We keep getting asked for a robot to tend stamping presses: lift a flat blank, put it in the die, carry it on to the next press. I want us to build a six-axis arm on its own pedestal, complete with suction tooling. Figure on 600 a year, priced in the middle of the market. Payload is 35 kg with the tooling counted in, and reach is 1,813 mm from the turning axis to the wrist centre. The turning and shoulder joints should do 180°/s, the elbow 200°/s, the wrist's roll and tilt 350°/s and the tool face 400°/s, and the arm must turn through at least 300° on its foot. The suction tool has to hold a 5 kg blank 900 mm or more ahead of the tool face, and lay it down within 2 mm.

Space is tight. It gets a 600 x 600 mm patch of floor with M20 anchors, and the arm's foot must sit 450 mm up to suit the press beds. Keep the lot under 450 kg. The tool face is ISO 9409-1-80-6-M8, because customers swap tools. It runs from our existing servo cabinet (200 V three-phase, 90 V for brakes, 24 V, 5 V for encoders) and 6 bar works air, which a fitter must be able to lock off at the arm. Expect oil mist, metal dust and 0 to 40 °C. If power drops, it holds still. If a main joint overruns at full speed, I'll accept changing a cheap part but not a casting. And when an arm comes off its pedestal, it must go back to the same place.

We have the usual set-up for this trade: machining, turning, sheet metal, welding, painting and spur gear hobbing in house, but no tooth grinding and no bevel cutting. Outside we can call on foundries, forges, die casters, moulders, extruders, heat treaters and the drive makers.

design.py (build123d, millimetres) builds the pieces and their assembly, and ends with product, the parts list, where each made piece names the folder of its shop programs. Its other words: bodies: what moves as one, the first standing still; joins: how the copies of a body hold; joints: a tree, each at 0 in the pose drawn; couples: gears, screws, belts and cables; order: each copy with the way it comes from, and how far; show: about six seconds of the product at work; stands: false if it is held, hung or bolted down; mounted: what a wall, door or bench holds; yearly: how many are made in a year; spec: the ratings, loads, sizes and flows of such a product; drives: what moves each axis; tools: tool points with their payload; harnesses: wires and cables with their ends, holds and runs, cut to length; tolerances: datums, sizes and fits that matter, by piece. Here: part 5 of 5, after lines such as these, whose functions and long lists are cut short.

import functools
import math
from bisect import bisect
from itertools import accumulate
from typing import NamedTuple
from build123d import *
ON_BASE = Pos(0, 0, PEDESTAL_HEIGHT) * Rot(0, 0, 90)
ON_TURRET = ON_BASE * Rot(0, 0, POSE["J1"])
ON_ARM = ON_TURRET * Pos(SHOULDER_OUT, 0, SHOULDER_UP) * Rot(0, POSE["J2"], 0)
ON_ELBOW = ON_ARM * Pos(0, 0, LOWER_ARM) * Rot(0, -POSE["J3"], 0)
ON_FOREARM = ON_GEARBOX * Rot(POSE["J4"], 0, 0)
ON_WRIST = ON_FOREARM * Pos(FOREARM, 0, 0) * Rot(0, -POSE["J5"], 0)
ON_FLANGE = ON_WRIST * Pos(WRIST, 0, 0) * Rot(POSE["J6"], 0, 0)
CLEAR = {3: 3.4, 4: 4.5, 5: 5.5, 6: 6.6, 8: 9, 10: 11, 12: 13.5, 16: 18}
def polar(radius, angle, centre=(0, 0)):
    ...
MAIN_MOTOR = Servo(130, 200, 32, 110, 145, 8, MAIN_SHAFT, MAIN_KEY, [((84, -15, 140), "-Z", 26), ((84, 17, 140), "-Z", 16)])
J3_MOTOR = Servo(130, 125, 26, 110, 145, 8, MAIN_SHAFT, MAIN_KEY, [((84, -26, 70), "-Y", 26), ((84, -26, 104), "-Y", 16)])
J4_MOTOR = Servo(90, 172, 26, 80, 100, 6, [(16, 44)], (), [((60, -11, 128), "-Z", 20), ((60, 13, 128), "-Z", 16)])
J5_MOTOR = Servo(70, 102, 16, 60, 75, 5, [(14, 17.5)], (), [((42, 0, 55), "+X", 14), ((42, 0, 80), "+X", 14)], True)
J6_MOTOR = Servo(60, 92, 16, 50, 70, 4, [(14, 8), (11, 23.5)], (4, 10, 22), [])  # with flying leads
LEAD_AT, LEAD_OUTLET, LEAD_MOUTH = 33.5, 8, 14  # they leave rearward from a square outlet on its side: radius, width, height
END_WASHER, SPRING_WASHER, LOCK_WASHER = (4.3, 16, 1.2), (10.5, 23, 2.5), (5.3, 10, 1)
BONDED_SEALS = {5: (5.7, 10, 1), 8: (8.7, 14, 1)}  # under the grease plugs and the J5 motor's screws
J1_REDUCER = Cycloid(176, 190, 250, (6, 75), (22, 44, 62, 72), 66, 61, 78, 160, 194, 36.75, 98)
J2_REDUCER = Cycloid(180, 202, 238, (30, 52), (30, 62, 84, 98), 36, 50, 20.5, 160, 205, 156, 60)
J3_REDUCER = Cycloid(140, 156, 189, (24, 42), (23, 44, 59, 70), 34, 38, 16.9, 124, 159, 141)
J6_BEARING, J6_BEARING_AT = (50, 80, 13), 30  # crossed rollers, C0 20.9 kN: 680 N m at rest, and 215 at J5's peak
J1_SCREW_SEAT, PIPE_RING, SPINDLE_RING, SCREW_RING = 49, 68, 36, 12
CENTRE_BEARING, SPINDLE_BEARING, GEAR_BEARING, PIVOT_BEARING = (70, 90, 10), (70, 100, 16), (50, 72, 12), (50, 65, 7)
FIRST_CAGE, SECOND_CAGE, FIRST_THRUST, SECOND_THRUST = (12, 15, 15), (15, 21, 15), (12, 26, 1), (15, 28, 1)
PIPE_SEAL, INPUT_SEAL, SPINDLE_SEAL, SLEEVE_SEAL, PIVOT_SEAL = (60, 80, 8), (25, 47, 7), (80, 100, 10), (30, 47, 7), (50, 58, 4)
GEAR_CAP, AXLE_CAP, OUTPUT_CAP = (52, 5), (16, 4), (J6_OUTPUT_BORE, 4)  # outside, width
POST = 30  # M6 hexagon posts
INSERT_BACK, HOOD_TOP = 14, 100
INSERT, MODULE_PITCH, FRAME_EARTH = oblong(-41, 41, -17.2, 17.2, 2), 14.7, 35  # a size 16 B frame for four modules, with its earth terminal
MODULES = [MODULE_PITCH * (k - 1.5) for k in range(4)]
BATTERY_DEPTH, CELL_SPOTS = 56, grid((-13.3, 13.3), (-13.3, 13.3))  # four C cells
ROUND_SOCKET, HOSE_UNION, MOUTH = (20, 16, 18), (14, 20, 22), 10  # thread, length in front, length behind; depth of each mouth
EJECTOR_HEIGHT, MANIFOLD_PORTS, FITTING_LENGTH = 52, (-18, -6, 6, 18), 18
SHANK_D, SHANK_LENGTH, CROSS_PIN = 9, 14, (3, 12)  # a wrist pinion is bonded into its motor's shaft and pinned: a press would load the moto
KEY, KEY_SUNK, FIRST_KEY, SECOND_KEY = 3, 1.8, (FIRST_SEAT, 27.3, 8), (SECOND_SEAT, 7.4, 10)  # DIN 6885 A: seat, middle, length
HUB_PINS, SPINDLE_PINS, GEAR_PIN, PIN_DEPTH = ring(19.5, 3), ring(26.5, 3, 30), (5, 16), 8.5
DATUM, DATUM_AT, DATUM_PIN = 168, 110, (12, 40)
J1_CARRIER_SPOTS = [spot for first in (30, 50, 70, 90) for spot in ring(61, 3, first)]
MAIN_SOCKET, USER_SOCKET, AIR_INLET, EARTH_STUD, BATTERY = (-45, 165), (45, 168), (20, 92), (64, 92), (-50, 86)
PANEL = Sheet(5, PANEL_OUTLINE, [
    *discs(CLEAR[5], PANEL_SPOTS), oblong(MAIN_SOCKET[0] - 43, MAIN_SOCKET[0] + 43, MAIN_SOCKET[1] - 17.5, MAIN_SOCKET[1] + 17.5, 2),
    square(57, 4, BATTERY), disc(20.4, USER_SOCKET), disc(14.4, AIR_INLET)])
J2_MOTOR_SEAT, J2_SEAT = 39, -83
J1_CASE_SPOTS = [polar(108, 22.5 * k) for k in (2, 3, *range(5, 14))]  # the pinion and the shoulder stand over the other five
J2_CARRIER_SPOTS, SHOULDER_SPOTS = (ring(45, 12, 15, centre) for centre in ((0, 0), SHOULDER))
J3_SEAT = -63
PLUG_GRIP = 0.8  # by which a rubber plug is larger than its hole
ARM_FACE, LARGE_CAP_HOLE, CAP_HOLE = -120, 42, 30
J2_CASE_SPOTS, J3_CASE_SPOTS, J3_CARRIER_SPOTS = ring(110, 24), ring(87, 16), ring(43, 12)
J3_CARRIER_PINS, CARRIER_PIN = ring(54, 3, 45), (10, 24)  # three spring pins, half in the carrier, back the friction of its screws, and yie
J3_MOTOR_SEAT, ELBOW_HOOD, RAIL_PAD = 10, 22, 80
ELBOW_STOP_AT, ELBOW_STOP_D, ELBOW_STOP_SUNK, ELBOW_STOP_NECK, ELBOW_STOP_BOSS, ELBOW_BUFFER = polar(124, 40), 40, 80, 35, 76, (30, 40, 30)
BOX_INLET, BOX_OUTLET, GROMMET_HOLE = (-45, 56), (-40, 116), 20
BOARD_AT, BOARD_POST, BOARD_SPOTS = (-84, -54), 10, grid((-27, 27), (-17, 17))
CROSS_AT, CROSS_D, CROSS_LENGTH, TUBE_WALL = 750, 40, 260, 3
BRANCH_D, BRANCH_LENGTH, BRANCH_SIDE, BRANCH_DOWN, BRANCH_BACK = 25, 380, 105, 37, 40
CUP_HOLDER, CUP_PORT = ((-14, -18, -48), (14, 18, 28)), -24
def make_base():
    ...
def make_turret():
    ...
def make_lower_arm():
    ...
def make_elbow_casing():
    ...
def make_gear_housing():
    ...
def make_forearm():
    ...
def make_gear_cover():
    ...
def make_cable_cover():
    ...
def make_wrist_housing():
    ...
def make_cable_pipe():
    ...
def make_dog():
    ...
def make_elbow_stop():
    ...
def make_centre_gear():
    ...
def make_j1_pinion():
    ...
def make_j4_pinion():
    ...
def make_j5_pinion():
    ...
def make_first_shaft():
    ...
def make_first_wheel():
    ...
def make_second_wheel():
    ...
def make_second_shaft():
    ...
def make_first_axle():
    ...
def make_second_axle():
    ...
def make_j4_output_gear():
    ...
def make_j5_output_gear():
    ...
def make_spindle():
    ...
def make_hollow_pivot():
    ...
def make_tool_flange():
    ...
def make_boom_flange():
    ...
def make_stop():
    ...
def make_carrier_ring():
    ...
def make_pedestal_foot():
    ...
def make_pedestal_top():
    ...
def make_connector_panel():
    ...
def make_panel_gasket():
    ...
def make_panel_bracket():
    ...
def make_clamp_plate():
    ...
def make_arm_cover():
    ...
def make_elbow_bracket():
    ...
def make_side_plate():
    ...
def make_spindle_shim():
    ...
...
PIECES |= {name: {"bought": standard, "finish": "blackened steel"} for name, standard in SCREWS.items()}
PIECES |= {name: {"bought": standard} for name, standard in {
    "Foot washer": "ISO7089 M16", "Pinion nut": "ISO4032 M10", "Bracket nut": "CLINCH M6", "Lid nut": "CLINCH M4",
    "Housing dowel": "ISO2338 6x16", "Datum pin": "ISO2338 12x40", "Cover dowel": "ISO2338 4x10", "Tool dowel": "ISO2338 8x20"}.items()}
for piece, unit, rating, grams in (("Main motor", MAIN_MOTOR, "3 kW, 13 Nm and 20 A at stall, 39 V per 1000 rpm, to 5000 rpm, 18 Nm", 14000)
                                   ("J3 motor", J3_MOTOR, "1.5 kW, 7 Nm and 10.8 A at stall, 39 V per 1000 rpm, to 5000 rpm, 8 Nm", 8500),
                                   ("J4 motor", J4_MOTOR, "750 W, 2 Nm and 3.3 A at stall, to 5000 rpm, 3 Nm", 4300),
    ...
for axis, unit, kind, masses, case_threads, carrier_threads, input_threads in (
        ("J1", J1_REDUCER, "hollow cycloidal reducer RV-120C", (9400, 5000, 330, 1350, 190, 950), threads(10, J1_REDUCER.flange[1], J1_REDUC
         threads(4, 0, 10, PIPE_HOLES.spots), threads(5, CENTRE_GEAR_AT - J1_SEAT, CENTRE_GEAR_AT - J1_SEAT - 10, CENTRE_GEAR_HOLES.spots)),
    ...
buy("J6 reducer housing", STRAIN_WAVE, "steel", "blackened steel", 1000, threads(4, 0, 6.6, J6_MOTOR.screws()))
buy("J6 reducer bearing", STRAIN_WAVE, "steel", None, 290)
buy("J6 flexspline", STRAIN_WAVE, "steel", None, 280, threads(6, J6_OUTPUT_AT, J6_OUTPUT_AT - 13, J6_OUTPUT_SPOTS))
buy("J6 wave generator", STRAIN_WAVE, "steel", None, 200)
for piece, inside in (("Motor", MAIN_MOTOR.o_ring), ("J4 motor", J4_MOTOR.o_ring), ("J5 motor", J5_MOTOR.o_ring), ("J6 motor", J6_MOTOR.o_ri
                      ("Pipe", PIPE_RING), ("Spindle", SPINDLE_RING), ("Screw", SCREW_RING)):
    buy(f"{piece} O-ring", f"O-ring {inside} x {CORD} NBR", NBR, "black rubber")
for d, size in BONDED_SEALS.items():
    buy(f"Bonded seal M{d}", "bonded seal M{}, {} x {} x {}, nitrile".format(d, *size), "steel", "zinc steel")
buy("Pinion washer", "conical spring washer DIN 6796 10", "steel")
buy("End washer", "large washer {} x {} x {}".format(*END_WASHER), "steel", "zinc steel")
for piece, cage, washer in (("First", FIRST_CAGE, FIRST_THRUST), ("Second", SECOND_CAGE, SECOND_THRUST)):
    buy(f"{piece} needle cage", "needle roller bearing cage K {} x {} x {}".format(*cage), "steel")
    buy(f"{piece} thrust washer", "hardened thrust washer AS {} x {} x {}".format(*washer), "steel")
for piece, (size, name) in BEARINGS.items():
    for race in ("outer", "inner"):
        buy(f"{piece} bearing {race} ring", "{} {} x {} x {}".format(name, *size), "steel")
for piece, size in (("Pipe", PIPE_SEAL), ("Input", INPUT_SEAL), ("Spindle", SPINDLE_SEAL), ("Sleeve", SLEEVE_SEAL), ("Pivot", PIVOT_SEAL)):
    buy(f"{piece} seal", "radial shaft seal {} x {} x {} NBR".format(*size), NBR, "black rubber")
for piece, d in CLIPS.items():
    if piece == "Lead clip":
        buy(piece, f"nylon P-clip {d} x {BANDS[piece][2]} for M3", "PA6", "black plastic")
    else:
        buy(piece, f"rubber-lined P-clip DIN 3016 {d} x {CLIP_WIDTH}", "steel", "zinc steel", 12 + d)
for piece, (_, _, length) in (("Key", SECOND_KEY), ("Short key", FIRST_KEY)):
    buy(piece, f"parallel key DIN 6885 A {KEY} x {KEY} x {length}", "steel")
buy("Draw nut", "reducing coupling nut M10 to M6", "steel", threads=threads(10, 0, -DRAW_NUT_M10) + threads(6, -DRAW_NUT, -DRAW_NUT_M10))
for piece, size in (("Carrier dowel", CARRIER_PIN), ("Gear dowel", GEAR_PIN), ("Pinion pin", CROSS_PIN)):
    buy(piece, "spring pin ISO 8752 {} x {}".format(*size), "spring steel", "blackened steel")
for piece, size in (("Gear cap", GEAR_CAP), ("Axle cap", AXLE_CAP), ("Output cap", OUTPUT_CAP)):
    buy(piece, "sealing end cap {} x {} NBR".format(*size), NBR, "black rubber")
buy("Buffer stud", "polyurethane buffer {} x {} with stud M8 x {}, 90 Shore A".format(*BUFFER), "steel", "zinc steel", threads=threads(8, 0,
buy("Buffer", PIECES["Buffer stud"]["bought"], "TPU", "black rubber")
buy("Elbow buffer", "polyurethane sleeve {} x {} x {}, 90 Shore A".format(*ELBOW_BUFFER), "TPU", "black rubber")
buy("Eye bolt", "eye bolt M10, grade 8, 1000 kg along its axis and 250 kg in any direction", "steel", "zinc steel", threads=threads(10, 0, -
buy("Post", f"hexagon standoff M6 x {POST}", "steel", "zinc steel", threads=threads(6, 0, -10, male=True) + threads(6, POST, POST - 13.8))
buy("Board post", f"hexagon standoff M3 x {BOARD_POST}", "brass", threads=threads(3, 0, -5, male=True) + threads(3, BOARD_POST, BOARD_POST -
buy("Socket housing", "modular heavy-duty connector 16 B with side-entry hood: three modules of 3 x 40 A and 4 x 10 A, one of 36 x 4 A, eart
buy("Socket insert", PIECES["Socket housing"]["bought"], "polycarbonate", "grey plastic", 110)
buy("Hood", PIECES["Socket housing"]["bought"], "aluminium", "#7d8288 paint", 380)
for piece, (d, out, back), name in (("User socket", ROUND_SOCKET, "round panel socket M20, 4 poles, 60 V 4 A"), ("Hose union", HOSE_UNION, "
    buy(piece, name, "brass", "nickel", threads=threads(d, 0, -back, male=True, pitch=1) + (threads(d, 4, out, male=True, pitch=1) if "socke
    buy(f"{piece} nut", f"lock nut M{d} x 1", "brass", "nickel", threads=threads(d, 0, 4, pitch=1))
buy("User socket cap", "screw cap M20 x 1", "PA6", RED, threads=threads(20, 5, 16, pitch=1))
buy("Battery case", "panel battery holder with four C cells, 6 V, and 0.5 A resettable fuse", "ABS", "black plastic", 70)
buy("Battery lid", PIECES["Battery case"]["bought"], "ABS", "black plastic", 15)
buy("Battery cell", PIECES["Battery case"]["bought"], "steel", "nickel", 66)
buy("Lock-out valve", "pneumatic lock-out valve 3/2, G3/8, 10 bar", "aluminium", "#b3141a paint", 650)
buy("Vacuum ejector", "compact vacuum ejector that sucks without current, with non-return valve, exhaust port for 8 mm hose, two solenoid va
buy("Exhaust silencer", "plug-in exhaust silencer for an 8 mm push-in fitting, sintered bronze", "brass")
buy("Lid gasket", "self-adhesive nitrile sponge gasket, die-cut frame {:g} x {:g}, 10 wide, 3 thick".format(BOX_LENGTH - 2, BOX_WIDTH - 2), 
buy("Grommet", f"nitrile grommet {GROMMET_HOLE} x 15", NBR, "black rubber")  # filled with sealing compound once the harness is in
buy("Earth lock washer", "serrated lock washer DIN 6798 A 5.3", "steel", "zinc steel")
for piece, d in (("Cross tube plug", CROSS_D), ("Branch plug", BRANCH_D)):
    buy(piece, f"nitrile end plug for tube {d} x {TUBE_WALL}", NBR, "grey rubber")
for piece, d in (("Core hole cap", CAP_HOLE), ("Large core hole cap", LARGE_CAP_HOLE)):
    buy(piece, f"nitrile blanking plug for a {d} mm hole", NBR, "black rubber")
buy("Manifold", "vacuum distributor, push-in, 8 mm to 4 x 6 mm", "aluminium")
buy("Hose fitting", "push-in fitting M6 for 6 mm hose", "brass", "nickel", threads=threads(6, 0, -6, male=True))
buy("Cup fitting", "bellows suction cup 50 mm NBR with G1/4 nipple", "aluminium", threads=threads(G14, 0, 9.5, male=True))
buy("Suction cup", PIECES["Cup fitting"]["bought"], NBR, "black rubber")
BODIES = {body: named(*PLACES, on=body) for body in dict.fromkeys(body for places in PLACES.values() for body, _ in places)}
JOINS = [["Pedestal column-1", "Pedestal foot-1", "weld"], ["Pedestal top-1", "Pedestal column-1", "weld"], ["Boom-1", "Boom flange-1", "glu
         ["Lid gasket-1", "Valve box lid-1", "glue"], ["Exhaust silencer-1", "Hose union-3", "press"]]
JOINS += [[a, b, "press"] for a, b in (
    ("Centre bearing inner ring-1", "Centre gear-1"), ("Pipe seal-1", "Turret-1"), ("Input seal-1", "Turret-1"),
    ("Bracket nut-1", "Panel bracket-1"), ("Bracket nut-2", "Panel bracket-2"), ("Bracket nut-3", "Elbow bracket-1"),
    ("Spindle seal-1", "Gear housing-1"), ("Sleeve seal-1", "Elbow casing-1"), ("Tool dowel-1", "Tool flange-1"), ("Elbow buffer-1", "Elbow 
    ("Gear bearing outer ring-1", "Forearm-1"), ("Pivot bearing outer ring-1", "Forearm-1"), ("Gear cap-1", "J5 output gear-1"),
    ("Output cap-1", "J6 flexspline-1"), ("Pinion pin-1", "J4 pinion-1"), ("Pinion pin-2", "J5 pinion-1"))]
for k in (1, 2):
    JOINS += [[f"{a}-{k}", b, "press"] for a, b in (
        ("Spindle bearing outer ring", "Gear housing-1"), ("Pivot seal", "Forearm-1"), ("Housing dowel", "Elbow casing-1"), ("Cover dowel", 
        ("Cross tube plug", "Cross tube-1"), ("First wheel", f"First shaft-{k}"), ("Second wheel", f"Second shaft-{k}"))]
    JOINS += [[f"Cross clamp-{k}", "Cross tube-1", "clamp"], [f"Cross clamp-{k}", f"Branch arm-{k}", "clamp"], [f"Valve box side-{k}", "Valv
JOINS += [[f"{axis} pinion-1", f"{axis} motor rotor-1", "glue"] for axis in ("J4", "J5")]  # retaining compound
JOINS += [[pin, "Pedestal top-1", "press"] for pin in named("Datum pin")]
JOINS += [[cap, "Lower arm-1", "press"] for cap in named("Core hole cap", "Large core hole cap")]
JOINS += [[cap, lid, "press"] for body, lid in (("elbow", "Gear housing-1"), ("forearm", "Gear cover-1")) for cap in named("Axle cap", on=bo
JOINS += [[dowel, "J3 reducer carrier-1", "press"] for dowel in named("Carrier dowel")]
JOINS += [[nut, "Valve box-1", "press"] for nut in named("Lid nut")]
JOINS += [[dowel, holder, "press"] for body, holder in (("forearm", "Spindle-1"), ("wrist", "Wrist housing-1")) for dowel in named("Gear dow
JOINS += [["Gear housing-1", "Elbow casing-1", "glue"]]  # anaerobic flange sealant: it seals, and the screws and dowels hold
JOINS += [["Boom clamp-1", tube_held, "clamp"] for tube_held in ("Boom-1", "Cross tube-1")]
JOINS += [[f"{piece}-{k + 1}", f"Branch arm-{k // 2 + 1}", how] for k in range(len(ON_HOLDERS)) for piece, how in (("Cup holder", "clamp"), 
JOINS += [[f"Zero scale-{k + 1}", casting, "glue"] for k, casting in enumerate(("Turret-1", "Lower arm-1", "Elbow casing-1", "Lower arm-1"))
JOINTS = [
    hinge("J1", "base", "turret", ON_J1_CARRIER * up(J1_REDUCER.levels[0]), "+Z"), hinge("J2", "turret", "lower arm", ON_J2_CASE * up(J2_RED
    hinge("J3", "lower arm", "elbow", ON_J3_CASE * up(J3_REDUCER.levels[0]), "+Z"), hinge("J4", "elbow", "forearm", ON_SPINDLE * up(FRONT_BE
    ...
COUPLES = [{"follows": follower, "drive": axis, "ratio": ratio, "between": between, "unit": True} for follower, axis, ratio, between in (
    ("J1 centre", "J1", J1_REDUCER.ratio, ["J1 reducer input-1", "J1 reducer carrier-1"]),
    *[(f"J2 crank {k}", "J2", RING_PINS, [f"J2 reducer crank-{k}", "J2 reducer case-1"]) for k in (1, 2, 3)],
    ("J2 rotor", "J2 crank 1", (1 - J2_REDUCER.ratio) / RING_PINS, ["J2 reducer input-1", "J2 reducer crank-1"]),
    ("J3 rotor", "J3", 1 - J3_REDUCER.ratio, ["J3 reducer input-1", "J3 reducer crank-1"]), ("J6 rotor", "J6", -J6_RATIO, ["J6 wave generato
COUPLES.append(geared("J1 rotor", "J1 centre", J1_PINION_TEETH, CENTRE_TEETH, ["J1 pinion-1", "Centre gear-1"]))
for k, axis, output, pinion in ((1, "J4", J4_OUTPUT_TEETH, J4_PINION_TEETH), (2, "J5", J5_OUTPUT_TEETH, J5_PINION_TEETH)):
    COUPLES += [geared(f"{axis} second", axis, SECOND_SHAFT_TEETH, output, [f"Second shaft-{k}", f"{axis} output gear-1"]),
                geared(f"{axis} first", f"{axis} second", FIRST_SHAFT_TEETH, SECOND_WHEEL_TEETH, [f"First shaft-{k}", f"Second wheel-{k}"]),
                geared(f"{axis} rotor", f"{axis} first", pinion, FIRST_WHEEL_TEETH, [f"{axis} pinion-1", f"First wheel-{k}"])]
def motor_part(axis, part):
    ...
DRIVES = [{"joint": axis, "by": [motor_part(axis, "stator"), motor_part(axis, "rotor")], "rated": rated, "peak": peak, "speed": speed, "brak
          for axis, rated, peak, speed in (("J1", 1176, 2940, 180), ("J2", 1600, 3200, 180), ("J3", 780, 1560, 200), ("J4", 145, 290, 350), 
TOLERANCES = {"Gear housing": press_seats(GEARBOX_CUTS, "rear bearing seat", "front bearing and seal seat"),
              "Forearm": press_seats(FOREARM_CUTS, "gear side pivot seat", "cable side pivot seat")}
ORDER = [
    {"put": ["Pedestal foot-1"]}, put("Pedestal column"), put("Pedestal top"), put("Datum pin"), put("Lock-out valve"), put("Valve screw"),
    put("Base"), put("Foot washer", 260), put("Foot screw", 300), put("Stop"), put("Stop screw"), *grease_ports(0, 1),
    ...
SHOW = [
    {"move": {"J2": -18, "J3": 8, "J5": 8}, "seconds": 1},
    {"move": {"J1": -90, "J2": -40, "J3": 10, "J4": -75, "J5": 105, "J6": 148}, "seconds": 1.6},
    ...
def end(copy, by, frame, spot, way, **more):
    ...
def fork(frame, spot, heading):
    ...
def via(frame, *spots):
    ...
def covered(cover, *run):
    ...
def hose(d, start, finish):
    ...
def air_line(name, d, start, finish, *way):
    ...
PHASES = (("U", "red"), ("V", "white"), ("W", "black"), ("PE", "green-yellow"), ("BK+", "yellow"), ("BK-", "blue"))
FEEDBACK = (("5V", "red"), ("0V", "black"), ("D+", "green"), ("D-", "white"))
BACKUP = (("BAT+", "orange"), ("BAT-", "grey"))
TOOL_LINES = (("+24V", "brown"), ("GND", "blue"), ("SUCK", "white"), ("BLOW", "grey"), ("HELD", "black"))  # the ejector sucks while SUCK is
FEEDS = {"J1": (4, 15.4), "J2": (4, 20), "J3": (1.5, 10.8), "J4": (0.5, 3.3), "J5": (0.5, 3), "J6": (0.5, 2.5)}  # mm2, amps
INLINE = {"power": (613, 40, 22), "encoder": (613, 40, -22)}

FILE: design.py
LEAD_CLIPS, HOSE_CLIPS = ("pivot clip", "tine clip"), ("block clip", "boom clip 1", "boom clip 2")
SCREEN_PIN, TOOL_PIN = 25, 31
SPLICES = {"PE": "earth splice.1", "BK+": "brake splices.1", "BK-": "brake splices.2"}


def motor_wires(axis, source, first, shared):
    """The wires of a motor, from a row of pins, or from the splice where its net is shared."""
    size, amps = FEEDS[axis]
    return [[net if net in SPLICES else f"{axis} {net}", shared.get(net, f"{source}.{first + k}"), f"{axis} power.{k + 1}", f"{0.25 if 'BK' in net else size} mm2 PTFE 600 V {colour}",
             0.4 if "BK" in net else 0 if net == "PE" else amps] for k, (net, colour) in enumerate(PHASES)]


def encoder_cable(axis, d, supply, data, start, finish):
    """A screened cable with a data pair and a heavier supply pair; start and finish are (end, first pin, the screen's pin)."""
    cores = [[f"{axis} {net}", str(start[1] + k), str(finish[1] + k), f"{colour} {supply} mm2" if "V" in net else colour, 0.3 if "V" in net else 0.05] for k, (net, colour) in enumerate(FEEDBACK)]
    return {"kind": f"4x{data} screened robot cable", "d": d, "from": start[0], "to": finish[0], "cores": cores + [[f"{axis} SCREEN", str(start[2]), str(finish[2]), "screen", 0]]}


def contacts(count, spot, amps, mm2):
    return end("Socket housing-1", f"heavy-duty {count}", ON_SOCKET, (*spot, -INSERT_BACK), "-Z", drawn="Socket insert-1", amps=amps, mm2=mm2, after="@panel")


ENDS = {
    "main contacts": contacts(9, (MODULES[2], 6), 40, 6), "wrist contacts": contacts(12, (MODULES[2], -8), 10, 2.5),
    "signal contacts": contacts(36, (MODULES[1], 0), 4, 0.5), "frame": contacts(1, (FRAME_EARTH, 0), 40, 6),
    "brake splices": {"by": "splice", "body": "base", "row": along(ON_PANEL, "+X"), "pitch": 4, "after": "@panel", **fork(ON_SOCKET, (5, -7, -INSERT_BACK - 26), (-0.2, 0, -1))},
    "earth splice": {"by": "splice", "body": "base", "after": "@panel", **fork(ON_SOCKET, (24, -3, -INSERT_BACK - 24), (-1, -0.1, -1))},
    "battery": end("Battery case-1", "Micro-Fit 2x6", ON_BATTERY, (0, 0, -BATTERY_DEPTH), "-Z", row=along(ON_PANEL, "+X")),
    "earth": end("Earth screw-1", "ring M5", ON_PANEL, (*EARTH_STUD, -1), "+Y", row=along(ON_PANEL, "-Z")),
    "air in": end("Hose union-1", "fitting", ON_AIR_INLET, (0, 0, MOUTH - HOSE_UNION[2]), "-Z"),
    "user in": end("User socket-1", "solder", ON_PANEL, (*USER_SOCKET, PANEL.t - ROUND_SOCKET[2]), "-Z", row=along(ON_PANEL, "+X"), pitch=3),
    "user out": end("User socket-2", "solder", ON_TOOL_SOCKET, (0, 0, -ROUND_SOCKET[2]), "-Z", row=along(ON_TOOL_SOCKET, "+X"), pitch=3),
    "air out": end("Vacuum ejector-1", "fitting", ON_EJECTOR, (-10, 11, 38), "+Y"),
    "board": {"board": "Terminal board-1", "ref": "J1", "fitted_in_place": True},
    **{f"J6 {kind}": end(None, plug, ON_FOREARM, INLINE[kind], "-Y", row=along(ON_FOREARM, "+X"), body="forearm", mates=f"J6 leads.{kind} plug", fitted_in_place=True)
       for kind, plug in (("power", "Micro-Fit 2x3"), ("encoder", "Micro-Fit 2x4"))},
}
for axis, place, unit, plugs in (("J1", ON_J1_MOTOR, MAIN_MOTOR, ("M23 6", "M12 8")), ("J2", ON_J2_MOTOR, MAIN_MOTOR, ("M23 6", "M12 8")), ("J3", ON_J3_MOTOR, J3_MOTOR, ("M23 6", "M12 8")),
                                 ("J4", ON_J4_MOTOR, J4_MOTOR, ("M17 6", "M12 8")), ("J5", ON_J5_MOTOR, J5_MOTOR, ("Micro-Fit 2x3", "Micro-Fit 2x4"))):
    for kind, plug, (mouth, way, _) in zip(("power", "encoder"), plugs, unit.sockets):
        ENDS[f"{axis} {kind}"] = end(motor_part(axis, "housing"), plug, place, mouth, way, row=along(place, "+Y" if way == "+X" else "+X"), fitted_in_place=True, keyed="marked with its axis")
WIRES = [["PE", pin, SPLICES["PE"], "4 mm2 PTFE 600 V green-yellow"] for pin in ("frame.1", "earth.1")]
WIRES += [[net, f"wrist contacts.{pin}", SPLICES[net], f"0.5 mm2 PTFE 600 V {colour}", 2.4] for pin, (net, colour) in enumerate(PHASES[4:], 10)]
CABLES = [hose(8, "air in", "air out"),
          {"kind": "5x0.25 robot cable", "d": 4.8, "from": "signal contacts", "to": "board", "cores": [[net, str(TOOL_PIN + k), str(k + 1), colour, 0.3] for k, (net, colour) in enumerate(TOOL_LINES)]},
          {"kind": "4x0.14 robot cable", "d": 3.8, "from": "user in", "to": "user out", "cores": [[f"USER{k + 1}", str(k + 1), str(k + 1), colour, 0.5] for k, (_, colour) in enumerate(FEEDBACK)]}]
for n, axis in enumerate(FEEDS):
    WIRES += motor_wires(axis, "main contacts" if n < 3 else "wrist contacts", 3 * (n % 3) + 1, SPLICES)
    WIRES += [[net, f"battery.{2 * n + k + 1}", f"{axis} encoder.{k + 5}", f"0.14 mm2 PTFE {colour}", 0.01] for k, (net, colour) in enumerate(BACKUP)]
    CABLES.append(encoder_cable(axis, 4.8, 0.34, 0.14, ("signal contacts", 4 * n + 1, SCREEN_PIN + n), (f"{axis} encoder", 1, 7)))
# Through J1 and J4 the cables lie loose and greased in a slack braid, so that each twists on its own: the thickest, of 4.8, bears 420 degrees a metre.
# A loop in the base and one behind the gear housing lengthen the free runs to a metre, which leaves under 180 at J1 and 210 at J4
ARM_HARNESS = {
    "name": "Arm", "after": "Lead clip-1", "ends": ENDS, "wires": WIRES, "cables": CABLES,
    "holds": {name: hold for name, hold in HOLDS.items() if name not in LEAD_CLIPS + HOSE_CLIPS} | {
        "inlet clip": HOLDS["inlet clip"] | {"after": "@panel"},  # it rides on the panel, and comes home with it
        "motor fork": fork(ON_TURRET, (86, 80, 408), (1, 1.2, -0.2)),
        "elbow fork": fork(ON_ELBOW, (92, 44, 104), (0, 0.5, -1)), "box fork": fork(ON_BOX, (*BOX_INLET, 25), (0, 0, 1))},
    "runs": [
        ["main contacts", 57, "panel clip"], ["signal contacts", 56, "panel clip"], ["wrist contacts", 26, "brake splices", 29, "panel clip"],
        ["frame", 27, "earth splice", 41, "panel clip"], ["earth splice", 125, *via(ON_BASE, (-146, 4, 162), (-150, -26, 150), (-145, -58, 128)), "earth"],
        covered("braid", "panel clip", 960, *via(ON_BASE, (-30, 68, 148), (45, 68, 118), (80, 0, 88), (42, -68, 66), (-28, -72, 58), (-42, -12, 76), (-6, 4, 140), (0, 4, 230), (0, 4, 380)), "pipe clip"),
        ["battery", 175, *via(ON_BASE, (-84, 38, 92), (-102, 14, 100), (-134, 4, 102), (-128, -14, 94)), "inlet clip"], ["air in", 57, "inlet clip"],
        covered("braid", "inlet clip", 1000, *via(ON_BASE, (-60, -6, 80), (-25, 50, 48), (45, 62, 30), (88, 0, 20), (60, -70, 22), (12, -62, 40), (6, -20, 120), (0, -13, 230), (0, -13, 380)), "pipe clip"),
        ["user in", 130, *via(ON_BASE, (-130, -25, 166), (-132, 20, 163)), "panel clip"],
        covered("sleeve", "pipe clip", 160, *via(ON_TURRET, (2, -3, 568), (17, -30, 590), (33, -58, 565)), "flank clip"),
        covered("sleeve", "flank clip", 215, *via(ON_TURRET, (42, -42, 466), (56, 8, 434), (68, 56, 416)), "motor fork"),
        covered("sleeve", "motor fork", 210, *via(ON_TURRET, (92, 135, 392), (58, 186, 395), (20, 190, 420)), "J1 power"),
        covered("sleeve", "motor fork", 290, *via(ON_TURRET, (100, 140, 385), (50, 204, 385), (-10, 195, 425)), "J1 encoder"),
        covered("sleeve", "motor fork", 135, *via(ON_TURRET, (125, 88, 405), (160, 78, 425)), "J2 power"),
        covered("sleeve", "motor fork", 90, *via(ON_TURRET, (118, 108, 425)), "J2 encoder"),
        covered("sleeve", "flank clip", 198, *via(ON_TURRET, (44, -62, 450), (58, -86, 390)), "turret clip"),
        covered("sleeve", "turret clip", 450, *via(ON_TURRET, (70, -215, 385), (115, -255, 470)), *via(ON_ARM, (0, -235, 60)), "lower clip"),
        covered("sleeve", "lower clip", 472, "upper clip"),
        covered("sleeve", "upper clip", 420, *via(ON_ARM, (0, -236, 750)), *via(ON_ELBOW, (50, -240, 78), (88, -175, 142)), "elbow clip"),
        covered("sleeve", "elbow clip", 164, *via(ON_ELBOW, (92, -45, 138), (94, 10, 135)), "elbow fork"),
        covered("sleeve", "elbow fork", 225, *via(ON_ELBOW, (100, 66, 30), (125, 80, -50)), "J3 power"),
        covered("sleeve", "elbow fork", 245, *via(ON_ELBOW, (100, 85, 35), (115, 112, -45)), "J3 encoder"),
        covered("sleeve", "elbow fork", 150, *via(ON_ELBOW, (98, 72, 72), (90, 108, 104)), "J4 power"),
        covered("sleeve", "elbow fork", 245, *via(ON_ELBOW, (102, 74, 62), (96, 98, 100)), "J4 encoder"),
        ["elbow fork", 135, *via(ON_ELBOW, (88, 85, 56)), "user out"],
        covered("sleeve", "elbow fork", 285, *via(ON_ELBOW, (106, 70, 25), (155, 105, 2), (180, 150, 14)), "side clip"),
        covered("grey sleeve", "side clip", 392, *via(ON_ELBOW, (20, 178, 44), (-76, 130, 62), (-132, 52, 70)), *via(ON_BOX, (*BOX_INLET, -3)), "box fork"),
        ["box fork", 155, *via(ON_BOX, (-32, 38, 68), (0, 0, 52)), "air out"], ["box fork", 205, *via(ON_BOX, (-60, 25, 80), (-92, -35, 70)), "board"],
        covered("braid", "elbow clip", 1010, *via(ON_ELBOW, (66, -62, 142), (44, -4, 152), (42, 26, 210), (42, -16, 262), (42, -60, 226), (48, -46, 168), (84, -3, 152)),
                *via(ON_FOREARM, (150, 0, 0), (300, 0, 0), (480, -6, 0)), "forearm clip"),
        ["forearm clip", 70, "J5 power"], ["forearm clip", 85, "J5 encoder"], *[["forearm clip", 76, f"J6 {kind}"] for kind in INLINE]],
}
# The J6 leads stand still in the pivot. From the clip on its end they bend, and do not twist: they coil round it, and their slack bows out under the cable cover.
J6_LEADS = {
    "name": "J6 leads", "after": "Lead clip-1",
    "ends": {"J6 power": end("J6 motor housing-1", "lead", ON_J6_MOTOR, (LEAD_AT, 0, LEAD_MOUTH), "+Z"),
             **{f"{kind} plug": end(None, ENDS[f"J6 {kind}"]["by"], ON_FOREARM, spot, "+Y", row=along(ON_FOREARM, "+X"), body="forearm", mates=f"Arm.J6 {kind}", fitted_in_place=True) for kind, spot in INLINE.items()}},
    "holds": {name: HOLDS[name] for name in LEAD_CLIPS},
    "runs": [covered("sleeve", "J6 power", 85, *via(ON_WRIST, (3, 42, -1), (-3, 61, -5), (-17, 68, 2)), "pivot clip"),
             covered("sleeve", "pivot clip", 350, *via(ON_FOREARM, (884, 69, -20), (862, 69, -45), (830, 68, -36), (802, 68, 10), (768, 67, 36), (734, 66, 10), (706, 65, -29)), "tine clip"),
             ["tine clip", 105, *via(ON_FOREARM, (650, 66, -26), (630, 70, 8)), "power plug"], ["tine clip", 85, *via(ON_FOREARM, (635, 72, -30)), "encoder plug"]],
    "wires": motor_wires("J6", "power plug", 1, {}) + [[net, f"encoder plug.{k + 5}", f"J6 power.{k + 11}", f"0.14 mm2 PTFE {colour}", 0.01] for k, (net, colour) in enumerate(BACKUP)],
    "cables": [encoder_cable("J6", 3.5, 0.25, 0.08, ("encoder plug", 1, 7), ("J6 power", 7, 13))],
}
EJECTOR_LEAD = {
    "name": "Ejector lead", "after": "Board screw-1",
    "ends": {"board": {"board": "Terminal board-1", "ref": "J2"}, "ejector": end("Vacuum ejector-1", "M12 5", ON_EJECTOR, (8, 11, 18), "+Y", row=along(ON_BOX, "+X"))},
    "runs": [["board", 300, *via(ON_BOX, (-60, -48, 70), (0, 10, 100), (32, 55, 55)), "ejector"]],
    "cables": [{"kind": "5x0.25 robot cable", "d": 4.8, "from": "board", "to": "ejector", "cores": [[net.replace("+24V", "+24F"), str(k + 1), pin, colour, 0.3] for k, ((net, colour), pin) in enumerate(zip(TOOL_LINES, "13254"))]}],
}
VACUUM_LINE = {
    "name": "Vacuum line",
    "ends": {"in": end("Hose union-2", "fitting", ON_OUTLET, (0, 0, HOSE_UNION[1] - MOUTH), "+Z"), "out": end("Manifold-1", "fitting", ON_MANIFOLD, (-12, 0, 11), "-X")},
    "holds": {name: HOLDS[name] for name in HOSE_CLIPS},
    "runs": [covered("conduit 12", "in", 970, *via(ON_ELBOW, (150, -88, 226), (330, -70, 250)), *via(ON_FOREARM, (520, 150, 20), (680, 175, 0)), "block clip"),
             covered("conduit 12", "block clip", 1180, *via(ON_FOREARM, (900, 105, -50)),
                     *via(ON_FLANGE, *[(40 + 14 * k, *polar(76, 180 - 90 * k)) for k in range(7)]), "boom clip 1"),
             covered("conduit 12", "boom clip 1", 232, "boom clip 2"), covered("conduit 12", "boom clip 2", 290, *via(ON_FLANGE, (560, 42, -10), (630, 22, 50)), "out")],
    "cables": [hose(8, "in", "out")],
}
CUP_HOSE_WAYS = [[245], *[[350, *via(ON_CROSS, (130, 25 * side, 20), (215, 62 * side, -42))] for side in (-1, 1)], [245]]
HARNESSES = [
    ARM_HARNESS, J6_LEADS, EJECTOR_LEAD, VACUUM_LINE,
    air_line("Ejector hose", 8, end("Vacuum ejector-1", "fitting", ON_EJECTOR, (22, 0, EJECTOR_HEIGHT), "+Z"), end("Hose union-2", "fitting", ON_OUTLET, (0, 0, MOUTH - HOSE_UNION[2]), "-Z"), 112) | {"after": "Board screw-1"},
    air_line("Exhaust hose", 8, end("Vacuum ejector-1", "fitting", ON_EJECTOR, (7, 0, EJECTOR_HEIGHT), "+Z"), end("Hose union-3", "fitting", ON_EXHAUST, (0, 0, MOUTH - HOSE_UNION[2]), "-Z"),
             182, *via(ON_BOX, (12, -52, 101), (-24, -52, 116))) | {"after": "Board screw-1"},
    air_line("Air supply", 8, end("Lock-out valve-1", "fitting", ON_VALVE, (0, 45, 30), "+Y"), end("Hose union-1", "fitting", ON_AIR_INLET, (0, 0, HOSE_UNION[1] - MOUTH), "+Z"),
             760, *via(WORLD, (-200, -70, 185), (-170, -195, 215), (-20, -225, 310), (25, -250, 470))),
    *[air_line(f"Cup hose {k + 1}", 6, end("Manifold-1", "fitting", ON_MANIFOLD, (12, port, 11), "+X"), end(f"Hose fitting-{k + 1}", "fitting", place, (0, 0, FITTING_LENGTH), "+Z"), *way)
      for k, (port, place, way) in enumerate(zip(MANIFOLD_PORTS, ON_FITTINGS, CUP_HOSE_WAYS))],
    {"name": "Controller cable", "runs": [["hood", 760, *via(WORLD, (-45, -245, 300), (-20, -270, 90)), "cabinet"]],
     "ends": {"hood": end("Socket housing-1", "heavy-duty 57", ON_SOCKET, (0, -41, HOOD_TOP - 28), "-Y", drawn="Hood-1", amps=40), "cabinet": {"by": "open", "at": [200, -290, 10], "out": [-1, 0, 0]}},
     "cables": [{"kind": "ready-made hybrid robot cable", "d": 20, "from": "hood", "to": "cabinet", "amps": 20}]},
]

if __name__ == "__main__":
    assembly = Compound(children=[
        *copies("Pedestal foot", make_pedestal_foot()),  # Pedestal foot
        *copies("Pedestal column", make_pedestal_column()),  # Pedestal column
        *copies("Pedestal top", make_pedestal_top()),  # Pedestal top
        *copies("Datum pin", make_dowel(*DATUM_PIN)),  # Datum pin
        *copies("Lock-out valve", make_lock_out_valve()),  # Lock-out valve
        *screws("Valve screw"),  # Valve screw
        *copies("Base", make_base()),  # Base
        *copies("Foot washer", make_washer(17, 30, 3)),  # Foot washer
        *screws("Foot screw"),  # Foot screw
        *copies("Stop", make_stop()),  # Stop
        *screws("Stop screw"),  # Stop screw
        *copies("Dog", make_dog()),  # Dog
        *screws("Dog screw"),  # Dog screw
        *copies("Panel gasket", make_panel_gasket()),  # Panel gasket
        *copies("Connector panel", make_connector_panel()),  # Connector panel
        *copies("Rating plate", make_rating_plate()),  # Rating plate
        *screws("Panel screw"),  # Panel screw
        *copies("Socket housing", make_socket_housing()),  # Socket housing
        *copies("Socket insert", make_socket_insert()),  # Socket insert
        *copies("Hood", make_hood()),  # Hood
        *copies("Battery case", make_battery_case()),  # Battery case
        *copies("Battery lid", make_battery_lid()),  # Battery lid
        *copies("Battery cell", make_cell()),  # Battery cell
        *screws("Socket screw"),  # Socket screw
        *copies("User socket", make_panel_socket(*ROUND_SOCKET)),  # User socket
        *copies("User socket nut", make_lock_nut(ROUND_SOCKET[0])),  # User socket nut
        *copies("User socket cap", make_socket_cap()),  # User socket cap
        *copies("Hose union", make_panel_socket(*HOSE_UNION)),  # Hose union
        *copies("Hose union nut", make_lock_nut(HOSE_UNION[0])),  # Hose union nut
        *copies("Earth lock washer", make_washer(*LOCK_WASHER)),  # Earth lock washer
        *screws("Earth screw"),  # Earth screw
        *copies("Panel bracket", make_panel_bracket()),  # Panel bracket
        *screws("Panel bracket screw"),  # Panel bracket screw
        *copies("J1 reducer case", make_reducer_case(J1_REDUCER, J1_CASE_SPOTS, 10)),  # J1 reducer case
        *copies("J1 reducer bearing", make_reducer_bearing(J1_REDUCER)),  # J1 reducer bearing
        *copies("J1 reducer carrier", make_reducer_carrier(J1_REDUCER, J1_CARRIER_SPOTS, 12)),  # J1 reducer carrier
        *copies("J1 reducer disc", make_reducer_disc(J1_REDUCER)),  # J1 reducer disc
        *copies("J1 reducer crank", make_reducer_crank(J1_REDUCER)),  # J1 reducer crank
        *copies("J1 carrier O-ring", make_o_ring(J1_REDUCER.carrier_ring)),  # J1 carrier O-ring
        *copies("J1 inner O-ring", make_o_ring(J1_REDUCER.inner_ring)),  # J1 inner O-ring
        *copies("J1 case O-ring", make_o_ring(J1_REDUCER.case_ring)),  # J1 case O-ring
        *screws("J1 carrier screw"),  # J1 carrier screw
        *copies("Pipe O-ring", make_o_ring(PIPE_RING)),  # Pipe O-ring
        *copies("Cable pipe", make_cable_pipe()),  # Cable pipe
        *screws("Pipe screw"),  # Pipe screw
        *copies("J1 reducer input", make_input_sleeve()),  # J1 reducer input
        *copies("Centre gear", make_centre_gear()),  # Centre gear
        *screws("Centre gear screw"),  # Centre gear screw
        *copies("Centre bearing outer ring", make_bearing_ring(CENTRE_BEARING, inner=False)),  # Centre bearing outer ring
        *copies("Centre bearing inner ring", make_bearing_ring(CENTRE_BEARING, inner=True)),  # Centre bearing inner ring
        *copies("Turret", make_turret()),  # Turret
        *screws("Turret screw"),  # Turret screw
        *copies("Screw O-ring", make_o_ring(SCREW_RING)),  # Screw O-ring

        *copies("Input seal", make_lip_seal(INPUT_SEAL)),  # Input seal
        *copies("Buffer stud", make_buffer_stud()),  # Buffer stud
        *copies("Buffer", make_buffer()),  # Buffer
        *copies("Pipe seal", make_lip_seal(PIPE_SEAL)),  # Pipe seal
        *copies("Main motor housing", make_motor_housing(MAIN_MOTOR)),  # Main motor housing
        *copies("Main motor stator", make_motor_stator(MAIN_MOTOR)),  # Main motor stator
        *copies("Main motor brake", make_motor_brake(MAIN_MOTOR)),  # Main motor brake
        *copies("Main motor encoder", make_motor_encoder(MAIN_MOTOR)),  # Main motor encoder
        *copies("Main motor cap", make_motor_cap(MAIN_MOTOR)),  # Main motor cap
        *copies("Main motor rotor", make_motor_rotor(MAIN_MOTOR)),  # Main motor rotor
        *copies("J1 pinion", make_j1_pinion()),  # J1 pinion
        *copies("Pinion washer", make_washer(*SPRING_WASHER)),  # Pinion washer
        *copies("Pinion nut", make_pinion_nut()),  # Pinion nut
        *copies("Clamp plate", make_clamp_plate()),  # Clamp plate
        *screws("Plate screw"),  # Plate screw
        *copies("Eye bolt", make_eye_bolt()),  # Eye bolt
        *copies("Lower arm", make_lower_arm()),  # Lower arm
        *copies("Large core hole cap", make_blanking_cap(LARGE_CAP_HOLE, 10)),  # Large core hole cap
        *copies("Core hole cap", make_blanking_cap(CAP_HOLE, 2)),  # Core hole cap
        *copies("J2 reducer case", make_reducer_case(J2_REDUCER, J2_CASE_SPOTS, CLEAR[8])),  # J2 reducer case
        *copies("J2 reducer bearing", make_reducer_bearing(J2_REDUCER)),  # J2 reducer bearing
        *copies("J2 reducer carrier", make_reducer_carrier(J2_REDUCER, J2_CARRIER_SPOTS, 12)),  # J2 reducer carrier
        *copies("J2 reducer disc", make_reducer_disc(J2_REDUCER)),  # J2 reducer disc
        *copies("J2 reducer crank", make_reducer_crank(J2_REDUCER)),  # J2 reducer crank
        *copies("J2 carrier O-ring", make_o_ring(J2_REDUCER.carrier_ring)),  # J2 carrier O-ring
        *copies("J2 inner O-ring", make_o_ring(J2_REDUCER.inner_ring)),  # J2 inner O-ring
        *copies("J2 case O-ring", make_o_ring(J2_REDUCER.case_ring)),  # J2 case O-ring
        *copies("J3 reducer case", make_reducer_case(J3_REDUCER, J3_CASE_SPOTS, CLEAR[8])),  # J3 reducer case
        *copies("J3 reducer bearing", make_reducer_bearing(J3_REDUCER)),  # J3 reducer bearing
        *copies("J3 reducer carrier", make_reducer_carrier(J3_REDUCER, J3_CARRIER_SPOTS, 10)),  # J3 reducer carrier
        *copies("J3 reducer disc", make_reducer_disc(J3_REDUCER)),  # J3 reducer disc
        *copies("J3 reducer crank", make_reducer_crank(J3_REDUCER)),  # J3 reducer crank
        *copies("J3 carrier O-ring", make_o_ring(J3_REDUCER.carrier_ring)),  # J3 carrier O-ring
        *copies("J3 case O-ring", make_o_ring(J3_REDUCER.case_ring)),  # J3 case O-ring
        *screws("J2 case screw"),  # J2 case screw
        *screws("J3 case screw"),  # J3 case screw
        *screws("J2 carrier screw"),  # J2 carrier screw
        *copies("Carrier dowel", make_spring_pin(*CARRIER_PIN)),  # Carrier dowel
        *copies("Carrier ring", make_carrier_ring()),  # Carrier ring
        *screws("J3 carrier screw"),  # J3 carrier screw
        *copies("J3 motor housing", make_motor_housing(J3_MOTOR)),  # J3 motor housing
        *copies("J3 motor stator", make_motor_stator(J3_MOTOR)),  # J3 motor stator
        *copies("J3 motor brake", make_motor_brake(J3_MOTOR)),  # J3 motor brake
        *copies("J3 motor encoder", make_motor_encoder(J3_MOTOR)),  # J3 motor encoder
        *copies("J3 motor cap", make_motor_cap(J3_MOTOR)),  # J3 motor cap
        *copies("J3 motor rotor", make_motor_rotor(J3_MOTOR)),  # J3 motor rotor
        *copies("J2 reducer input", make_input_gear(J2_REDUCER, J2_MOTOR_SEAT - J2_SEAT)),  # J2 reducer input
        *copies("Draw nut", make_draw_nut()),  # Draw nut
        *screws("Input gear screw"),  # Input gear screw
        *copies("J3 reducer input", make_input_gear(J3_REDUCER, J3_MOTOR_SEAT - J3_SEAT)),  # J3 reducer input
        *copies("Motor O-ring", make_o_ring(MAIN_MOTOR.o_ring)),  # Motor O-ring
        *screws("Motor screw"),  # Motor screw
        *copies("Post", make_post(6, POST, 10)),  # Post
        *copies("Arm cover", make_arm_cover()),  # Arm cover
        *screws("Arm cover screw"),  # Arm cover screw
        *copies("Zero scale", make_zero_scale()),  # Zero scale
        *copies("First shaft", make_first_shaft()),  # First shaft
        *copies("First axle", make_first_axle()),  # First axle
        *copies("First needle cage", make_washer(*FIRST_CAGE)),  # First needle cage
        *copies("First thrust washer", make_washer(*FIRST_THRUST)),  # First thrust washer
        *copies("First wheel", make_first_wheel()),  # First wheel
        *copies("Short key", make_key(FIRST_KEY[2])),  # Short key
        *copies("Key", make_key(SECOND_KEY[2])),  # Key
        *copies("Second shaft", make_second_shaft()),  # Second shaft
        *copies("Second wheel", make_second_wheel()),  # Second wheel
        *copies("Second axle", make_second_axle()),  # Second axle
        *copies("Second needle cage", make_washer(*SECOND_CAGE)),  # Second needle cage
        *copies("Second thrust washer", make_washer(*SECOND_THRUST)),  # Second thrust washer
        *screws("Axle screw"),  # Axle screw
        *copies("Pinion pin", make_spring_pin(*CROSS_PIN)),  # Pinion pin
        *copies("J4 pinion", make_j4_pinion()),  # J4 pinion
        *copies("Elbow casing", make_elbow_casing()),  # Elbow casing
        *copies("Elbow stop", make_elbow_stop()),  # Elbow stop
        *copies("Elbow buffer", make_washer(ELBOW_BUFFER[0] - PLUG_GRIP, *ELBOW_BUFFER[1:])),  # Elbow buffer
        *screws("Elbow stop screw"),  # Elbow stop screw
        *copies("Gear housing", make_gear_housing()),  # Gear housing
        *copies("Housing dowel", make_dowel(6, 16)),  # Housing dowel
        *screws("Housing screw"),  # Housing screw
        *copies("J4 motor housing", make_motor_housing(J4_MOTOR)),  # J4 motor housing
        *copies("J4 motor stator", make_motor_stator(J4_MOTOR)),  # J4 motor stator
        *copies("J4 motor brake", make_motor_brake(J4_MOTOR)),  # J4 motor brake
        *copies("J4 motor encoder", make_motor_encoder(J4_MOTOR)),  # J4 motor encoder
        *copies("J4 motor cap", make_motor_cap(J4_MOTOR)),  # J4 motor cap
        *copies("J4 motor rotor", make_motor_rotor(J4_MOTOR)),  # J4 motor rotor
        *copies("End washer", make_washer(*END_WASHER)),  # End washer
        *screws("End screw"),  # End screw
        *copies("J4 motor O-ring", make_o_ring(J4_MOTOR.o_ring)),  # J4 motor O-ring
        *screws("J4 motor screw"),  # J4 motor screw
        *copies("Spindle bearing outer ring", make_bearing_ring(SPINDLE_BEARING, inner=False)),  # Spindle bearing outer ring
        *copies("Spindle bearing inner ring", make_bearing_ring(SPINDLE_BEARING, inner=True)),  # Spindle bearing inner ring
        *copies("Spindle seal", make_lip_seal(SPINDLE_SEAL)),  # Spindle seal
        *copies("Sleeve seal", make_lip_seal(SLEEVE_SEAL)),  # Sleeve seal
        *copies("Spindle", make_spindle()),  # Spindle
        *screws("Forearm screw"),  # Forearm screw
        *copies("Neck sleeve", make_neck_sleeve()),  # Neck sleeve
        *screws("Sleeve screw"),  # Sleeve screw
        *copies("Spindle O-ring", make_o_ring(SPINDLE_RING)),  # Spindle O-ring
        *copies("Spindle shim", make_spindle_shim()),  # Spindle shim
        *copies("Gear dowel", make_spring_pin(*GEAR_PIN)),  # Gear dowel
        *copies("J4 output gear", make_j4_output_gear()),  # J4 output gear
        *screws("J4 gear screw"),  # J4 gear screw
        *copies("Elbow bracket", make_elbow_bracket()),  # Elbow bracket
        *screws("Elbow bracket screw"),  # Elbow bracket screw
        *copies("Side plate", make_side_plate()),  # Side plate
        *copies("J5 pinion", make_j5_pinion()),  # J5 pinion
        *copies("Forearm", make_forearm()),  # Forearm
        *copies("Gear cover", make_gear_cover()),  # Gear cover
        *copies("Cable cover", make_cable_cover()),  # Cable cover
        *copies("Cover dowel", make_dowel(4, 10)),  # Cover dowel
        *copies("Cable cover gasket", make_cable_cover_gasket()),  # Cable cover gasket
        *screws("Gear cover screw"),  # Gear cover screw
        *screws("Cable cover screw"),  # Cable cover screw
        *screws("Neck screw"),  # Neck screw
        *copies("J5 motor housing", make_motor_housing(J5_MOTOR)),  # J5 motor housing
        *copies("J5 motor stator", make_motor_stator(J5_MOTOR)),  # J5 motor stator
        *copies("J5 motor brake", make_motor_brake(J5_MOTOR)),  # J5 motor brake
        *copies("J5 motor encoder", make_motor_encoder(J5_MOTOR)),  # J5 motor encoder
        *copies("J5 motor cap", make_motor_cap(J5_MOTOR)),  # J5 motor cap
        *copies("J5 motor rotor", make_motor_rotor(J5_MOTOR)),  # J5 motor rotor
        *copies("J5 motor O-ring", make_o_ring(J5_MOTOR.o_ring)),  # J5 motor O-ring
        *copies("Bonded seal M5", make_washer(*BONDED_SEALS[5])),  # Bonded seal M5
        *screws("J5 motor screw"),  # J5 motor screw
        *copies("Gear bearing outer ring", make_bearing_ring(GEAR_BEARING, inner=False)),  # Gear bearing outer ring
        *copies("Gear bearing inner ring", make_bearing_ring(GEAR_BEARING, inner=True)),  # Gear bearing inner ring
        *copies("Pivot bearing outer ring", make_bearing_ring(PIVOT_BEARING, inner=False)),  # Pivot bearing outer ring
        *copies("Pivot bearing inner ring", make_bearing_ring(PIVOT_BEARING, inner=True)),  # Pivot bearing inner ring
        *copies("Pivot seal", make_lip_seal(PIVOT_SEAL)),  # Pivot seal
        *copies("Hose block", make_hose_block()),  # Hose block
        *screws("Hose block screw"),  # Hose block screw
        *copies("J5 output gear", make_j5_output_gear()),  # J5 output gear
        *screws("J5 gear screw"),  # J5 gear screw
        *copies("Gear cap", make_end_cap(*GEAR_CAP)),  # Gear cap
        *copies("Axle cap", make_end_cap(*AXLE_CAP)),  # Axle cap
        *copies("Pivot shim", make_pivot_shim()),  # Pivot shim
        *copies("Hollow pivot", make_hollow_pivot()),  # Hollow pivot
        *screws("Pivot screw"),  # Pivot screw
        *copies("Bonded seal M8", make_washer(*BONDED_SEALS[8])),  # Bonded seal M8
        *screws("Grease port screw"),  # Grease port screw
        *copies("Wrist housing", make_wrist_housing()),  # Wrist housing
        *copies("J6 reducer housing", make_strain_wave_housing()),  # J6 reducer housing
        *copies("J6 reducer bearing", make_washer(J6_BEARING[0] + 0.1, *J6_BEARING[1:])),  # J6 reducer bearing
        *copies("J6 flexspline", make_flexspline()),  # J6 flexspline
        *copies("J6 wave generator", make_wave_generator()),  # J6 wave generator
        *copies("Output cap", make_end_cap(*OUTPUT_CAP)),  # Output cap
        *screws("J6 reducer screw"),  # J6 reducer screw
        *copies("J6 motor housing", make_motor_housing(J6_MOTOR)),  # J6 motor housing
        *copies("J6 motor stator", make_motor_stator(J6_MOTOR)),  # J6 motor stator
        *copies("J6 motor brake", make_motor_brake(J6_MOTOR)),  # J6 motor brake
        *copies("J6 motor encoder", make_motor_encoder(J6_MOTOR)),  # J6 motor encoder
        *copies("J6 motor cap", make_motor_cap(J6_MOTOR)),  # J6 motor cap
        *copies("J6 motor rotor", make_motor_rotor(J6_MOTOR)),  # J6 motor rotor
        *copies("J6 motor O-ring", make_o_ring(J6_MOTOR.o_ring)),  # J6 motor O-ring
        *screws("J6 motor screw"),  # J6 motor screw
        *copies("Tool flange", make_tool_flange()),  # Tool flange
        *screws("Flange screw"),  # Flange screw
        *copies("Box rail", make_box_rail()),  # Box rail
        *copies("Valve box", make_valve_box()),  # Valve box
        *copies("Valve box side", make_valve_box_side()),  # Valve box side
        *copies("Mounting plate", make_mounting_plate()),  # Mounting plate
        *screws("Box screw"),  # Box screw
        *copies("Valve box lid", make_valve_box_lid()),  # Valve box lid
        *copies("Lid gasket", make_lid_gasket()),  # Lid gasket
        *copies("Lid nut", make_clinch_nut(4)),  # Lid nut
        *screws("Lid screw"),  # Lid screw
        *copies("Grommet", make_grommet()),  # Grommet
        *copies("Exhaust silencer", make_silencer()),  # Exhaust silencer
        *copies("Vacuum ejector", make_ejector()),  # Vacuum ejector
        *screws("Ejector screw"),  # Ejector screw
        *copies("Board post", make_post(3, BOARD_POST, 5)),  # Board post
        *copies("Terminal board", make_terminal_board()),  # Terminal board
        *screws("Board screw"),  # Board screw
        *copies("Tool dowel", make_dowel(8, 20)),  # Tool dowel
        *copies("Boom flange", make_boom_flange()),  # Boom flange
        *screws("Boom screw"),  # Boom screw
        *copies("Boom", make_boom()),  # Boom
        *screws("Spigot screw"),  # Spigot screw
        *copies("Boom clamp", make_boom_clamp()),  # Boom clamp
        *screws("Boom clamp screw"),  # Boom clamp screw
        *copies("Cross tube", make_cross_tube()),  # Cross tube
        *copies("Cross tube plug", make_tube_plug(CROSS_D)),  # Cross tube plug
        *copies("Manifold", make_manifold()),  # Manifold
        *screws("Manifold screw"),  # Manifold screw
        *copies("Cross clamp", make_cross_clamp()),  # Cross clamp
        *copies("Branch arm", make_branch_arm()),  # Branch arm
        *copies("Branch plug", make_tube_plug(BRANCH_D)),  # Branch plug
        *screws("Clamp screw"),  # Clamp screw
        *copies("Cup holder", make_cup_holder()),  # Cup holder
        *copies("Hose fitting", make_hose_fitting()),  # Hose fitting
        *copies("Cup fitting", make_cup_fitting()),  # Cup fitting
        *copies("Suction cup", make_suction_cup()),  # Suction cup
        *copies("Bracket nut", make_clinch_nut(6)),  # Bracket nut
        *copies("Arm clip", make_clip("Arm clip")),  # Arm clip
        *screws("Clip screw M6x10"),  # Clip screw M6x10
        *copies("Wrist clip", make_clip("Wrist clip")),  # Wrist clip
        *copies("Trunk clip", make_clip("Trunk clip")),  # Trunk clip
        *screws("Clip screw M6x8"),  # Clip screw M6x8
        *copies("Hose clip", make_clip("Hose clip")),  # Hose clip
        *copies("Lead clip", make_clip("Lead clip")),  # Lead clip
        *screws("Clip screw M3x8"),  # Clip screw M3x8
        *copies("Conduit clip", make_clip("Conduit clip")),  # Conduit clip
        *screws("Clip screw M5x8"),  # Clip screw M5x8
    ])

product = {
    "name": "Six-axis press tending arm",
    "yearly": 600,
    "pieces": PIECES,
    "bodies": BODIES,
    "joins": JOINS,
    "joints": JOINTS,
    "couples": COUPLES,
    "drives": DRIVES,
    # The 35 kg include the tooling: this boom and its four cups take a blank of 5 kg within the wrist's 110 N m. Boom and blank have 10 kg m2 about J5,
    # and the wrist runs at full rate with 4 (the boom alone); the controller is given the load, and lowers the wrist's acceleration in proportion.
    "tools": [{"on": "Tool flange-1", "at": at(ON_FLANGE), "payload_kg": 35}],
    "harnesses": HARNESSES,
    "order": ORDER,
    "show": SHOW,
    "tolerances": TOLERANCES,
    "stands": False,
    "mounted": ["Pedestal foot-1"],
    "spec": {"grams": 370000, "mates": [["Tool flange-1", "PCD 80"]],
             "loads": [{"on": "Tool flange-1", "newtons": 345, "way": [0, 0, -1], "at": at(ON_FLANGE)}],
             "flows": [{"of": "air", "bar": 0.8, "in": at(ON_HOLDERS[0], 0, 0, CUP_HOLDER[0][2] - 10), "out": at(ON_FITTINGS[0], 0, 0, 10), "bore": 2.5}]},
}
